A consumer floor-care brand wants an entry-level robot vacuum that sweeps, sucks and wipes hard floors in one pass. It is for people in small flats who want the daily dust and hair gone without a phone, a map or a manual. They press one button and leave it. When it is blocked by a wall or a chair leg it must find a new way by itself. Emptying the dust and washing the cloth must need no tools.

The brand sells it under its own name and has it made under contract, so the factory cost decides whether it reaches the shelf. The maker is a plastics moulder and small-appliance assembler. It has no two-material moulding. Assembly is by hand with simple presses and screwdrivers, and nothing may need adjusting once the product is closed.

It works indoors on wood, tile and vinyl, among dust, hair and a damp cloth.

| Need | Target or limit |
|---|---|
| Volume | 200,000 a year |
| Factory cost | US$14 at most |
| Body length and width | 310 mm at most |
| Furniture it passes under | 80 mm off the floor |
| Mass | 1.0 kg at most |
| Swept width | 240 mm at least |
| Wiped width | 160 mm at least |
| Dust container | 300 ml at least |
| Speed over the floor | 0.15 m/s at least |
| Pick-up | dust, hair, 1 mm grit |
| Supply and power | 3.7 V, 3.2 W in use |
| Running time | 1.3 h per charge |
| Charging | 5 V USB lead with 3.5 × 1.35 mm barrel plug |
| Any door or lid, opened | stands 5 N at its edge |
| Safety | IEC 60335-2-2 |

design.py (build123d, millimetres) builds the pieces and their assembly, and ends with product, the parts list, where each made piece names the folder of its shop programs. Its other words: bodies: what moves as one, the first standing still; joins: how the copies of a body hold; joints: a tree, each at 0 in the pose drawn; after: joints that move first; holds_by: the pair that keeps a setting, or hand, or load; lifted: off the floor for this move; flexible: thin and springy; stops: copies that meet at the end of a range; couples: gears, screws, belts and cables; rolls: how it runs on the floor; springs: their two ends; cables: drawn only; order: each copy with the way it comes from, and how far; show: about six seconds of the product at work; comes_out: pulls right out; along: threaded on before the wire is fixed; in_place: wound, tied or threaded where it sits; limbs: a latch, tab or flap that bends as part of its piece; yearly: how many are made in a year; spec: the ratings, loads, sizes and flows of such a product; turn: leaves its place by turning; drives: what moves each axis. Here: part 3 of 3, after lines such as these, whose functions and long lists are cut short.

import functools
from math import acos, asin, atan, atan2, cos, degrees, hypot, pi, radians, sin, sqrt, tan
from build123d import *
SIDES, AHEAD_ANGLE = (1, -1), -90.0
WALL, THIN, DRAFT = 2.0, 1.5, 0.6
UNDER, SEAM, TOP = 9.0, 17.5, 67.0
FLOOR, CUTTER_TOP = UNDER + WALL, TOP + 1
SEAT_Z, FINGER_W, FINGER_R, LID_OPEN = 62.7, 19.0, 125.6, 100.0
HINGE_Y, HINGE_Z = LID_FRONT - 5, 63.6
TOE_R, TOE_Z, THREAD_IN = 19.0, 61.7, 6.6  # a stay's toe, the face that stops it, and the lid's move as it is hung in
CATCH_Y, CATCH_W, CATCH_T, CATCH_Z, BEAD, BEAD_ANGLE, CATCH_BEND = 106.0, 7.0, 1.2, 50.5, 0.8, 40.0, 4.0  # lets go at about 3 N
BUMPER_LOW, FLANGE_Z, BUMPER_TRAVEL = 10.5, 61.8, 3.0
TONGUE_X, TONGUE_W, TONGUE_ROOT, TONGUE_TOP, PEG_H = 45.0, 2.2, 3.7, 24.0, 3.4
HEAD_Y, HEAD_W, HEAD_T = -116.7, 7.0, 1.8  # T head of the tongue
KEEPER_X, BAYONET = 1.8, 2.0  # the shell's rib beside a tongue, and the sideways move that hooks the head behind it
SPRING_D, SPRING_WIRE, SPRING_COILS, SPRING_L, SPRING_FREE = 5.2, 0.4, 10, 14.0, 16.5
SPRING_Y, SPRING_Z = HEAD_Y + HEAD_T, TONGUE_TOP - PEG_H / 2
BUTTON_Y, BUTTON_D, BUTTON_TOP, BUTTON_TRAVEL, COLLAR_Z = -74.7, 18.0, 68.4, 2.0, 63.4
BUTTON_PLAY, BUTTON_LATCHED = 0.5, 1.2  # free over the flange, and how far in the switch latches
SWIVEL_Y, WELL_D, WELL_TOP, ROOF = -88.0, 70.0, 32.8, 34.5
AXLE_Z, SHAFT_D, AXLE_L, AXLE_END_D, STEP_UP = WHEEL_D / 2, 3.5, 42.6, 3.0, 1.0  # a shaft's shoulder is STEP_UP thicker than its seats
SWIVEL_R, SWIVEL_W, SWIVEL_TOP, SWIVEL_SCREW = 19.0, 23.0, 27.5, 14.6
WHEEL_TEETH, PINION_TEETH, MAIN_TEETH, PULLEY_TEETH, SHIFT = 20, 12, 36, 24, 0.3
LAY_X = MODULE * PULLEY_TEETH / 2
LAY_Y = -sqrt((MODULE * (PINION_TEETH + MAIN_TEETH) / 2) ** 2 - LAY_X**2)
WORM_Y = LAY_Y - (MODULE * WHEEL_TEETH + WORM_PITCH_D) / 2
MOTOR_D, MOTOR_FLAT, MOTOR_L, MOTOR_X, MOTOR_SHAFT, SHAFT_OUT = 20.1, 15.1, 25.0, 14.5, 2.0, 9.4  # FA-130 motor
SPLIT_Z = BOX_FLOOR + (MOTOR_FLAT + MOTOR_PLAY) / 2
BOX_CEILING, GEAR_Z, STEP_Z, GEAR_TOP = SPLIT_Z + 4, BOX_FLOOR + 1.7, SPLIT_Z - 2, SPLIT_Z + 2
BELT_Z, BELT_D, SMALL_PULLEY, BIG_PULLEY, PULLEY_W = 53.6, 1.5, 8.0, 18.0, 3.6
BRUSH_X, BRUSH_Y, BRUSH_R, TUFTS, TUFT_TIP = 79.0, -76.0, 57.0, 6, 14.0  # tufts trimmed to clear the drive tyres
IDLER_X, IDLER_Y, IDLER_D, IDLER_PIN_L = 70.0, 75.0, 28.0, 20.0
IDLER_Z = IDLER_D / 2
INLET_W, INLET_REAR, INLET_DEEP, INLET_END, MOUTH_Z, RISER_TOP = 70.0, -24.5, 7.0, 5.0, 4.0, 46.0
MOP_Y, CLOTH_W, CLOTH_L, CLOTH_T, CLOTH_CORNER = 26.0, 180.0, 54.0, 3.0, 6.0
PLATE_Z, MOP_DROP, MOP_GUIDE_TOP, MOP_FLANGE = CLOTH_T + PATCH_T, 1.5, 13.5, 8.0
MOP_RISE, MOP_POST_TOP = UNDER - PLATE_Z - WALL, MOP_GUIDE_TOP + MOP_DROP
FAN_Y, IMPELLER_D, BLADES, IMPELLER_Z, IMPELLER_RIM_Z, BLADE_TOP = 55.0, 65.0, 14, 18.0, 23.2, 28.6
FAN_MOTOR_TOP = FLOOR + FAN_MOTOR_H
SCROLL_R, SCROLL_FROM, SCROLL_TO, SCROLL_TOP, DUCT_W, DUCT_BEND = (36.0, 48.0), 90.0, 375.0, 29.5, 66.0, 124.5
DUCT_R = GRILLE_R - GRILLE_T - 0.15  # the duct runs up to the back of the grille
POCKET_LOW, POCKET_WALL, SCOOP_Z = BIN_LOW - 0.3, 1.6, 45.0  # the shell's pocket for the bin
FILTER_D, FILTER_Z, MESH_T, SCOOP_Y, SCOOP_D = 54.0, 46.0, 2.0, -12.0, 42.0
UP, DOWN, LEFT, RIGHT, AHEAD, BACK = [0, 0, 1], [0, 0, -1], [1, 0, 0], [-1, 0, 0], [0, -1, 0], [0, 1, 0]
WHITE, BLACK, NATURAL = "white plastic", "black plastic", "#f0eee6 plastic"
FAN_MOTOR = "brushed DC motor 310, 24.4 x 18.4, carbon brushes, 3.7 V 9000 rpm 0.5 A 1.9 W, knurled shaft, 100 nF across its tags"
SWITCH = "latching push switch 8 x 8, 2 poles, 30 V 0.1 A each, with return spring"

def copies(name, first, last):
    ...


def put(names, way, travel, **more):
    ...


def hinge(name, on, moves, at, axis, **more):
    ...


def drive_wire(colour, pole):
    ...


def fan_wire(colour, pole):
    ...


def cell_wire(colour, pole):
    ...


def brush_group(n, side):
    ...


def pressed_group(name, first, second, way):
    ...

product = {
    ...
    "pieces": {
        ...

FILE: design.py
        "Fan motor": {"bought": FAN_MOTOR, "material": "steel", "finish": "zinc steel", "grams": 28},
        "Fan rotor": {"bought": FAN_MOTOR, "material": "steel", "finish": "steel", "grams": 0.6},
        "Belt": {"bought": "round silicone belt 1.5 x 55", "material": "silicone", "finish": "#e4e4e0 plastic", "grams": 0.4},
        "Tuft": {"bought": "nylon bristle tuft, 0.18 filament, 50 long", "material": "PA6", "finish": BLACK, "grams": 0.2, "flexible": True},
        "Cell": {"bought": "lithium-ion cell 18650, 3.7 V 2000 mAh, sleeved pack 18.8 x 68, with welded leads and 10k thermistor", "material": "steel", "finish": "#3a78c8 plastic", "grams": 45},
        "Power switch": {"bought": SWITCH, "material": "PA6", "finish": "grey plastic", "grams": 0.7},
        "Switch plunger": {"bought": SWITCH, "material": "acetal (POM)", "finish": WHITE, "grams": 0.1},

        "Charging socket": {"bought": "upright DC socket 3.5 x 1.35 with break contact, 5 V 1 A", "material": "PA6", "finish": "grey plastic", "grams": 0.7},
        "Motor header": {"bought": "JST S2B-PH-K header, 2 A", "material": "PA6", "finish": NATURAL, "grams": 0.2},
        "Motor plug": {"bought": "JST PHR-2 plug, 2 A", "material": "PA6", "finish": NATURAL, "grams": 0.1},
        "Cell header": {"bought": "JST S3B-XH-A header, 3 A", "material": "PA6", "finish": NATURAL, "grams": 0.5},
        "Cell plug": {"bought": "JST XHP-3 plug, 3 A", "material": "PA6", "finish": NATURAL, "grams": 0.3},
    },
    "bodies": {
        "body": ["Chassis-1"],
        "lid": ["Lid-1"],
        "bumper": ["Bumper-1"],
        "button": ["Button-1", "Switch plunger-1"],
        "bin": ["Dust bin-1", "Bin cover-1", "Filter frame-1", "Filter mesh-1", "Bin seal-1"],
        "drive rotor": ["Drive rotor-1", "Worm-1"],
        "lay shaft": ["Lay shaft-1", "Worm wheel-1", "Pulley gear-1"],
        "reversing gear": ["Pulley gear-2"],
        "main shaft": ["Main shaft-1", "Main gear-1", "Mitre gear-1"],
        "swivel": ["Swivel housing-1", "Swivel cap-1", "Thrust washer-1", "Screw-7", "Screw-8"],
        "drive axle": ["Axle-1", "Mitre gear-2", "Wheel hub-1", "Wheel hub-2", "Tyre-1", "Tyre-2"],
        "left idler": ["Idler-1"],
        "right idler": ["Idler-2"],
        "left brush": ["Brush shaft-1", "Brush pulley-1", "Brush hub-1", "Screw-9", *copies("Tuft", 1, 6)],
        "right brush": ["Brush shaft-2", "Brush pulley-2", "Brush hub-2", "Screw-10", *copies("Tuft", 7, 12)],
        "fan": ["Fan rotor-1", "Impeller-1"],
        "mop": ["Mop plate-1", "Mop screw-1", "Mop screw-2", "Mop patch-1", "Mop patch-2", "Mop cloth-1"],
    },
    "joins": [
        *[[f"Idler pin-{n}", "Chassis-1", "snap"] for n in (1, 2)],
        ["Button-1", "Switch plunger-1", "press"],
        ["Worm-1", "Drive rotor-1", "press"],
        ["Worm wheel-1", "Lay shaft-1", "press"],
        ["Pulley gear-1", "Lay shaft-1", "press"],
        ["Gear pin-1", "Gearbox cover-1", "press"],
        ["Main gear-1", "Main shaft-1", "press"],
        ["Mitre gear-1", "Main shaft-1", "press"],
        ["Mitre gear-2", "Axle-1", "press"],
        ["Thrust washer-1", "Swivel housing-1", "press"],
        *[[f"Wheel hub-{n}", "Axle-1", "press"] for n in (1, 2)],
        *[[f"Tyre-{n}", f"Wheel hub-{n}", "press"] for n in (1, 2)],  # stretched over the rim's ridge
        *[[f"Brush hub-{n}", f"Brush shaft-{n}", "snap"] for n in (1, 2)],
        *[[f"Tuft-{k + 1}", f"Brush hub-{k // TUFTS + 1}", "press"] for k in range(2 * TUFTS)],  # the tufting machine anchors each with a wire staple
        ["Fan motor-1", "Chassis-1", "snap"],
        ["Impeller-1", "Fan rotor-1", "press"],
        ["Bin cover-1", "Dust bin-1", "snap"],
        ["Filter frame-1", "Dust bin-1", "snap"],
        ["Filter mesh-1", "Filter frame-1", "glue"],
        ["Bin seal-1", "Dust bin-1", "glue"],
        *[[f"Cell pad-{n}", "Chassis-1", "glue"] for n in (1, 2)],
        # A patch is two tapes, the hooks stuck to the plate and the loops sewn to the cloth, which peels off for washing
        *[[f"Mop patch-{n}", "Mop plate-1", "glue"] for n in (1, 2)],
        *[["Mop cloth-1", f"Mop patch-{n}", "sew"] for n in (1, 2)],
        *[[name, "Board-1", "solder"] for name in ("Power switch-1", "Charging socket-1", "Motor header-1", "Motor header-2", "Cell header-1")],
        # The plugs are held by their contacts' springs and a friction lock, and pull out by hand
        *[[f"Motor plug-{n}", f"Motor header-{n}", "press"] for n in (1, 2)],
        ["Cell plug-1", "Cell header-1", "press"],
    ],
    "joints": [
        hinge("swivel", "body", "swivel", [0, SWIVEL_Y, SWIVEL_TOP + 3], UP),
        hinge("drive wheels", "swivel", "drive axle", [0, SWIVEL_Y, AXLE_Z], LEFT),
        hinge("main shaft", "body", "main shaft", [0, SWIVEL_Y, ROOF], UP),
        hinge("lay shaft", "body", "lay shaft", [LAY_X, SWIVEL_Y + LAY_Y, BOX_CEILING], UP),
        hinge("drive motor", "body", "drive rotor", [MOTOR_X, SWIVEL_Y + WORM_Y, SPLIT_Z], LEFT),
        hinge("reversing gear", "body", "reversing gear", [-LAY_X, SWIVEL_Y + LAY_Y, BELT_Z], UP),
        hinge("left brush", "body", "left brush", [BRUSH_X, BRUSH_Y, ROOF], UP),
        hinge("right brush", "body", "right brush", [-BRUSH_X, BRUSH_Y, ROOF], UP),
        hinge("left idler", "body", "left idler", [IDLER_X, IDLER_Y, IDLER_Z], LEFT),
        hinge("right idler", "body", "right idler", [-IDLER_X, IDLER_Y, IDLER_Z], LEFT),
        hinge("fan", "body", "fan", [0, FAN_Y, FAN_MOTOR_TOP], UP),
        hinge("lid", "body", "lid", [0, HINGE_Y, HINGE_Z], LEFT, range=[0, LID_OPEN], after={"lid catch": CATCH_BEND}, holds_by="hand"),  # a pull bends the catch aside; open, it hangs in its stays past upright
        {"name": "bumper", "type": "slide", "on": "body", "moves": "bumper", "at": [0, HEAD_Y, SPRING_Z], "axis": BACK, "range": [0, BUMPER_TRAVEL]},
        {"name": "button", "type": "slide", "on": "body", "moves": "button", "at": [0, BUTTON_Y, COLLAR_Z], "axis": DOWN, "range": [0, BUTTON_TRAVEL],
         "holds_by": ["Switch plunger-1", "Power switch-1"]},
        {"name": "bin", "type": "slide", "on": "body", "moves": "bin", "at": [0, SCOOP_Y, SCOOP_Z], "axis": UP, "range": [0, 65], "comes_out": True, "after": {"lid": LID_OPEN},
         "holds_by": "hand"},  # a hand lifts it out; in use it lies in its pocket, and the shut lid holds it on its seal
        {"name": "mop", "type": "slide", "on": "body", "moves": "mop", "at": [0, MOP_Y, FLOOR], "axis": UP, "range": [-MOP_DROP, MOP_RISE], "lifted": True, "holds_by": "load"},  # it lies on the floor
    ],
    "limbs": [{"name": "lid catch", "of": "Lid-1", "box": [[-CATCH_W, CATCH_Y - 3, CATCH_Z - 4], [CATCH_W, CATCH_Y + 2, TOP - WALL - 0.5]],
               "at": [0, CATCH_Y - CATCH_T / 2, TOP - WALL - 0.5], "axis": RIGHT, "range": [0, CATCH_BEND]}],
    "stops": [
        {"joint": "lid", "at": 0, "between": ["Lid-1", "Top shell-1"]},
        {"joint": "lid", "at": LID_OPEN, "between": ["Lid-1", "Top shell-1"]},
        {"joint": "bumper", "at": 0, "between": ["Bumper-1", "Chassis-1"]},
        {"joint": "bumper", "at": BUMPER_TRAVEL, "between": ["Bumper-1", "Chassis-1"]},
        {"joint": "button", "at": 0, "between": ["Switch plunger-1", "Power switch-1"]},
        {"joint": "button", "at": BUTTON_TRAVEL, "between": ["Switch plunger-1", "Power switch-1"]},
        {"joint": "bin", "at": 0, "between": ["Dust bin-1", "Top shell-1"]},
        {"joint": "mop", "at": -MOP_DROP, "between": ["Mop screw-1", "Chassis-1"]},
        {"joint": "mop", "at": MOP_RISE, "between": ["Mop plate-1", "Chassis-1"]},
    ],
    "couples": [
        {"follows": "lay shaft", "drive": "drive motor", "ratio": -1 / WHEEL_TEETH, "between": ["Worm wheel-1", "Worm-1"]},
        {"follows": "main shaft", "drive": "lay shaft", "ratio": -PINION_TEETH / MAIN_TEETH, "between": ["Main gear-1", "Worm wheel-1"]},
        # The swivel is the carrier of a differential: the wheels turn by the main shaft's angle less the swivel's
        {"follows": "drive wheels", "drive": "main shaft", "ratio": 1, "between": ["Mitre gear-2", "Mitre gear-1"]},
        {"follows": "reversing gear", "drive": "lay shaft", "ratio": -1, "between": ["Pulley gear-2", "Pulley gear-1"]},
        {"follows": "left brush", "drive": "lay shaft", "between": ["Brush pulley-1", "Pulley gear-1"], "belt": "Belt-1"},
        {"follows": "right brush", "drive": "reversing gear", "between": ["Brush pulley-2", "Pulley gear-2"], "belt": "Belt-2"},
    ],
    "springs": [{"copy": f"Bumper spring-{n}", "from": ["bumper", [s * TONGUE_X, SPRING_Y, SPRING_Z]], "to": ["body", [s * TONGUE_X, SPRING_Y + SPRING_L, SPRING_Z]]}
                for n, s in enumerate(SIDES, 1)],
    "rolls": {"along": AHEAD, "wheels": [["drive wheels", "Tyre-1", "Tyre-2"], ["left idler", "Idler-1"], ["right idler", "Idler-2"]], "driven_by": "drive wheels"},
    # One motor drives wheels and brushes. It gives 1 mN m at 7000 rpm and 4 at stall. With worm, teeth, bores and thrust ring in
    # plastic-safe PTFE grease (NLGI 2), 60 : 1 passes 42 %: 25 and 100 mN m at the axle, 117 rpm or 0.2 m/s. The brushes turn at 155 rpm.
    # Rolling, brushes and the damp mop drag 0.7 N, which takes 0.8 mN m; at 1.8 N a tyre slips and the swivel turns the robot away, at 1.6 mN m.
    # The fan moves about 3.2 l/s at 140 Pa, 7 to 8 m/s up the inlet, which lifts 1 mm grit, and pulls 300 Pa when blocked.
    "drives": [
        {"joint": "drive motor", "by": ["Drive motor-1", "Drive rotor-1"], "rated": 0.001, "peak": 0.004, "speed": 42000, "brake": False},
        {"joint": "fan", "by": ["Fan motor-1", "Fan rotor-1"], "rated": 0.0012, "peak": 0.004, "speed": 54000, "brake": False},
    ],
    # Rails: VBUS, 5 V 0.6 A, from the charging socket J1 to the charger U1.
    #        BAT, 3.7 V, 0.85 A running and 2.8 A with both motors stalled, from the cell by three 22 AWG cores (plus, minus, thermistor) to the
    #        3 A header BT1, through the 1.5 A resettable fuse F1; U2 with Q2 and Q3 cuts it off when over-charged, empty or short-circuited.
    #        ON, 3.7 V 5 mA, from BAT through the power switch SW1 to the controller U3. SW1 is the stop button: without ON both gates fall.
    # Drive motor, 0.35 A and 1.2 A stalled: BAT at J3, by two 26 AWG cores; it returns through Q1, 5 A, and the shunt R8.
    # Fan motor, 0.5 A and 1.6 A stalled: BAT at J4, by two 26 AWG cores; it returns through Q4, 5 A, and the shunt R9.
    # U3 ramps the motors up in turn. It stops both when the drive draws 0.9 A for 1 s or 0.45 A for 10 s, or the fan 0.8 A for 2 s, and when a
    # plug opens the break contact of J1, with or without power on it. They stay off until the button is pressed off and on again.
    # The cell's thermistor goes to the charger's TEMP input. There is no brake, encoder or other sensor.
    "cables": [drive_wire("red", 0), drive_wire("black", 1), fan_wire("red", 0), fan_wire("black", 1), cell_wire("yellow", 0), cell_wire("black", 1), cell_wire("red", 2)],
    "order": [
        {"put": ["Chassis-1"]},
        pressed_group("main", ["Main shaft-1"], "Main gear-1", UP),
        pressed_group("lay", ["Lay shaft-1"], "Worm wheel-1", DOWN),
        pressed_group("motor", ["Drive motor-1", "Drive rotor-1"], "Worm-1", RIGHT),
        {"group": "gearbox", "steps": [  # greased before it is shut, as are the swivel and the brush towers
            {"put": ["Gearbox base-1"]}, put("@main", UP, 30), put("@lay", UP, 20), put("@motor", UP, 30), put("Gearbox cover-1", UP, 25), put(copies("Screw", 1, 3), UP, 20),
            put("Pulley gear-1", UP, 15), put("Pulley gear-2", UP, 15), put("Gear pin-1", UP, 20)]},
        put("@gearbox", UP, 45),
        put(copies("Screw", 4, 6), UP, 25),
        pressed_group("swivel", ["Swivel housing-1"], "Thrust washer-1", UP),
        put("@swivel", DOWN, 30),
        put("Mitre gear-1", DOWN, 20),
        pressed_group("left wheel", ["Wheel hub-1"], "Tyre-1", LEFT),
        pressed_group("right wheel", ["Wheel hub-2"], "Tyre-2", RIGHT),
        {"group": "axle", "steps": [{"put": ["Axle-1"]}, put("Mitre gear-2", RIGHT, 30), put("@left wheel", LEFT, 20), put("@right wheel", RIGHT, 20)]},
        put("@axle", DOWN, 30),
        put("Swivel cap-1", DOWN, 20),
        put(copies("Screw", 7, 8), DOWN, 20),
        pressed_group("left idler", ["Idler-1"], "Idler pin-1", LEFT),
        pressed_group("right idler", ["Idler-2"], "Idler pin-2", RIGHT),
        put("@left idler", DOWN, 25),
        put("@right idler", DOWN, 25),
        put("Scraper-1", UP, 25),
        put("Clamp strip-1", UP, 20),
        put(copies("Screw", 11, 13), UP, 20),
        put(copies("Brush shaft", 1, 2), DOWN, 50),
        put(copies("Brush pulley", 1, 2), UP, 15),
        put(copies("Screw", 9, 10), UP, 15),
        {"put": copies("Belt", 1, 2), "in_place": "opened"},
        put(["Fan motor-1", "Fan rotor-1"], UP, 25),
        put("Impeller-1", UP, 20),
        put("Fan cover-1", UP, 25),
        put(copies("Screw", 14, 17), UP, 15),
        put("Mop plate-1", DOWN, 15),
        put(copies("Mop screw", 1, 2), UP, 15),
        put("Cell pad-1", UP, 20),
        put("Cell pad-2", AHEAD, 8),
        put("Cell-1", UP, 25),
        put("Cell clamp-1", UP, 15),
        put(copies("Screw", 18, 19), UP, 20),
        {"group": "board", "steps": [{"put": ["Board-1"]}, put(["Power switch-1", "Switch plunger-1"], UP, 10),
                                     put(["Charging socket-1", "Motor header-1", "Motor header-2", "Cell header-1"], UP, 10)]},
        put("@board", UP, 15),
        put(copies("Screw", 20, 21), UP, 25),
        put("Motor plug-1", LEFT, 7),
        put(["Motor plug-2", "Cell plug-1"], RIGHT, 8),
        put("Button-1", UP, 10),
        put("Exhaust grille-1", UP, 25),
        pressed_group("filter", ["Filter frame-1"], "Filter mesh-1", UP),
        {"group": "bin", "steps": [{"put": ["Dust bin-1"]}, put("Bin seal-1", DOWN, 20), put("@filter", UP, 25), put("Bin cover-1", UP, 10)]},
        {"group": "top", "steps": [
            {"put": ["Top shell-1"]},
            put("@bin", UP, 65),
            {"put": ["Lid-1"], "turn": {"at": [0, HINGE_Y, HINGE_Z], "axis": LEFT, "angle": LID_OPEN - 10}, "path": [[0, THREAD_IN, 0], [0, 0, 25]]},
            {"put": ["Bumper-1"], "path": [[-BAYONET, 0, 0], [0, -140, 0]]},
            put(copies("Bumper spring", 1, 2), BACK, 15)]},
        put("@top", UP, 70),
        put(copies("Shell screw", 1, 6), DOWN, 55),
        brush_group(1, 1),
        brush_group(2, -1),
        put("@brush 1", DOWN, 20),
        put("@brush 2", DOWN, 20),
        {"group": "cloth", "steps": [{"put": ["Mop cloth-1"]}, put(copies("Mop patch", 1, 2), UP, 10)]},
        put("@cloth", DOWN, 10),
    ],
    "show": [
        {"move": {"button": BUTTON_TRAVEL}, "seconds": 0.2},
        {"move": {"button": BUTTON_LATCHED, "fan": 720}, "seconds": 0.2},
        {"move": {"drive motor": 64800, "fan": 7200}, "seconds": 2, "steady": True},
        {"move": {"bumper": BUMPER_TRAVEL, "fan": 7920}, "seconds": 0.2},
        {"move": {"swivel": 360, "bumper": 0, "fan": 11520}, "seconds": 1.2, "steady": True},
        {"move": {"button": BUTTON_TRAVEL}, "seconds": 0.2},
        {"move": {"button": 0}, "seconds": 0.2},
        {"move": {"lid catch": CATCH_BEND}, "seconds": 0.2},
        {"move": {"lid": LID_OPEN}, "seconds": 1},
        {"move": {"bin": 65}, "seconds": 0.9},
    ],
    "spec": {"size": [None, None, 68], "grams": 820, "volts": 3.7, "watts": 3.2, "run_hours": 1.3,
             "loads": [{"joint": "lid", "newtons": 5}],  # a knock on the open lid; the robot tips at half of it
             # The air passes the filter mesh between these two stretches.
             "flows": [{"of": "air", "bar": 0.003, "in": [0, INLET_REAR - INLET_DEEP / 2, MOUTH_Z + 2], "out": [10, FAN_Y, FILTER_Z + 7], "bore": 5},
                       {"of": "air", "bar": 0.003, "in": [10, FAN_Y, FILTER_Z - 3], "out": [0, DUCT_R - 4, (FLOOR + SCROLL_TOP) / 2], "bore": 3}]},
}
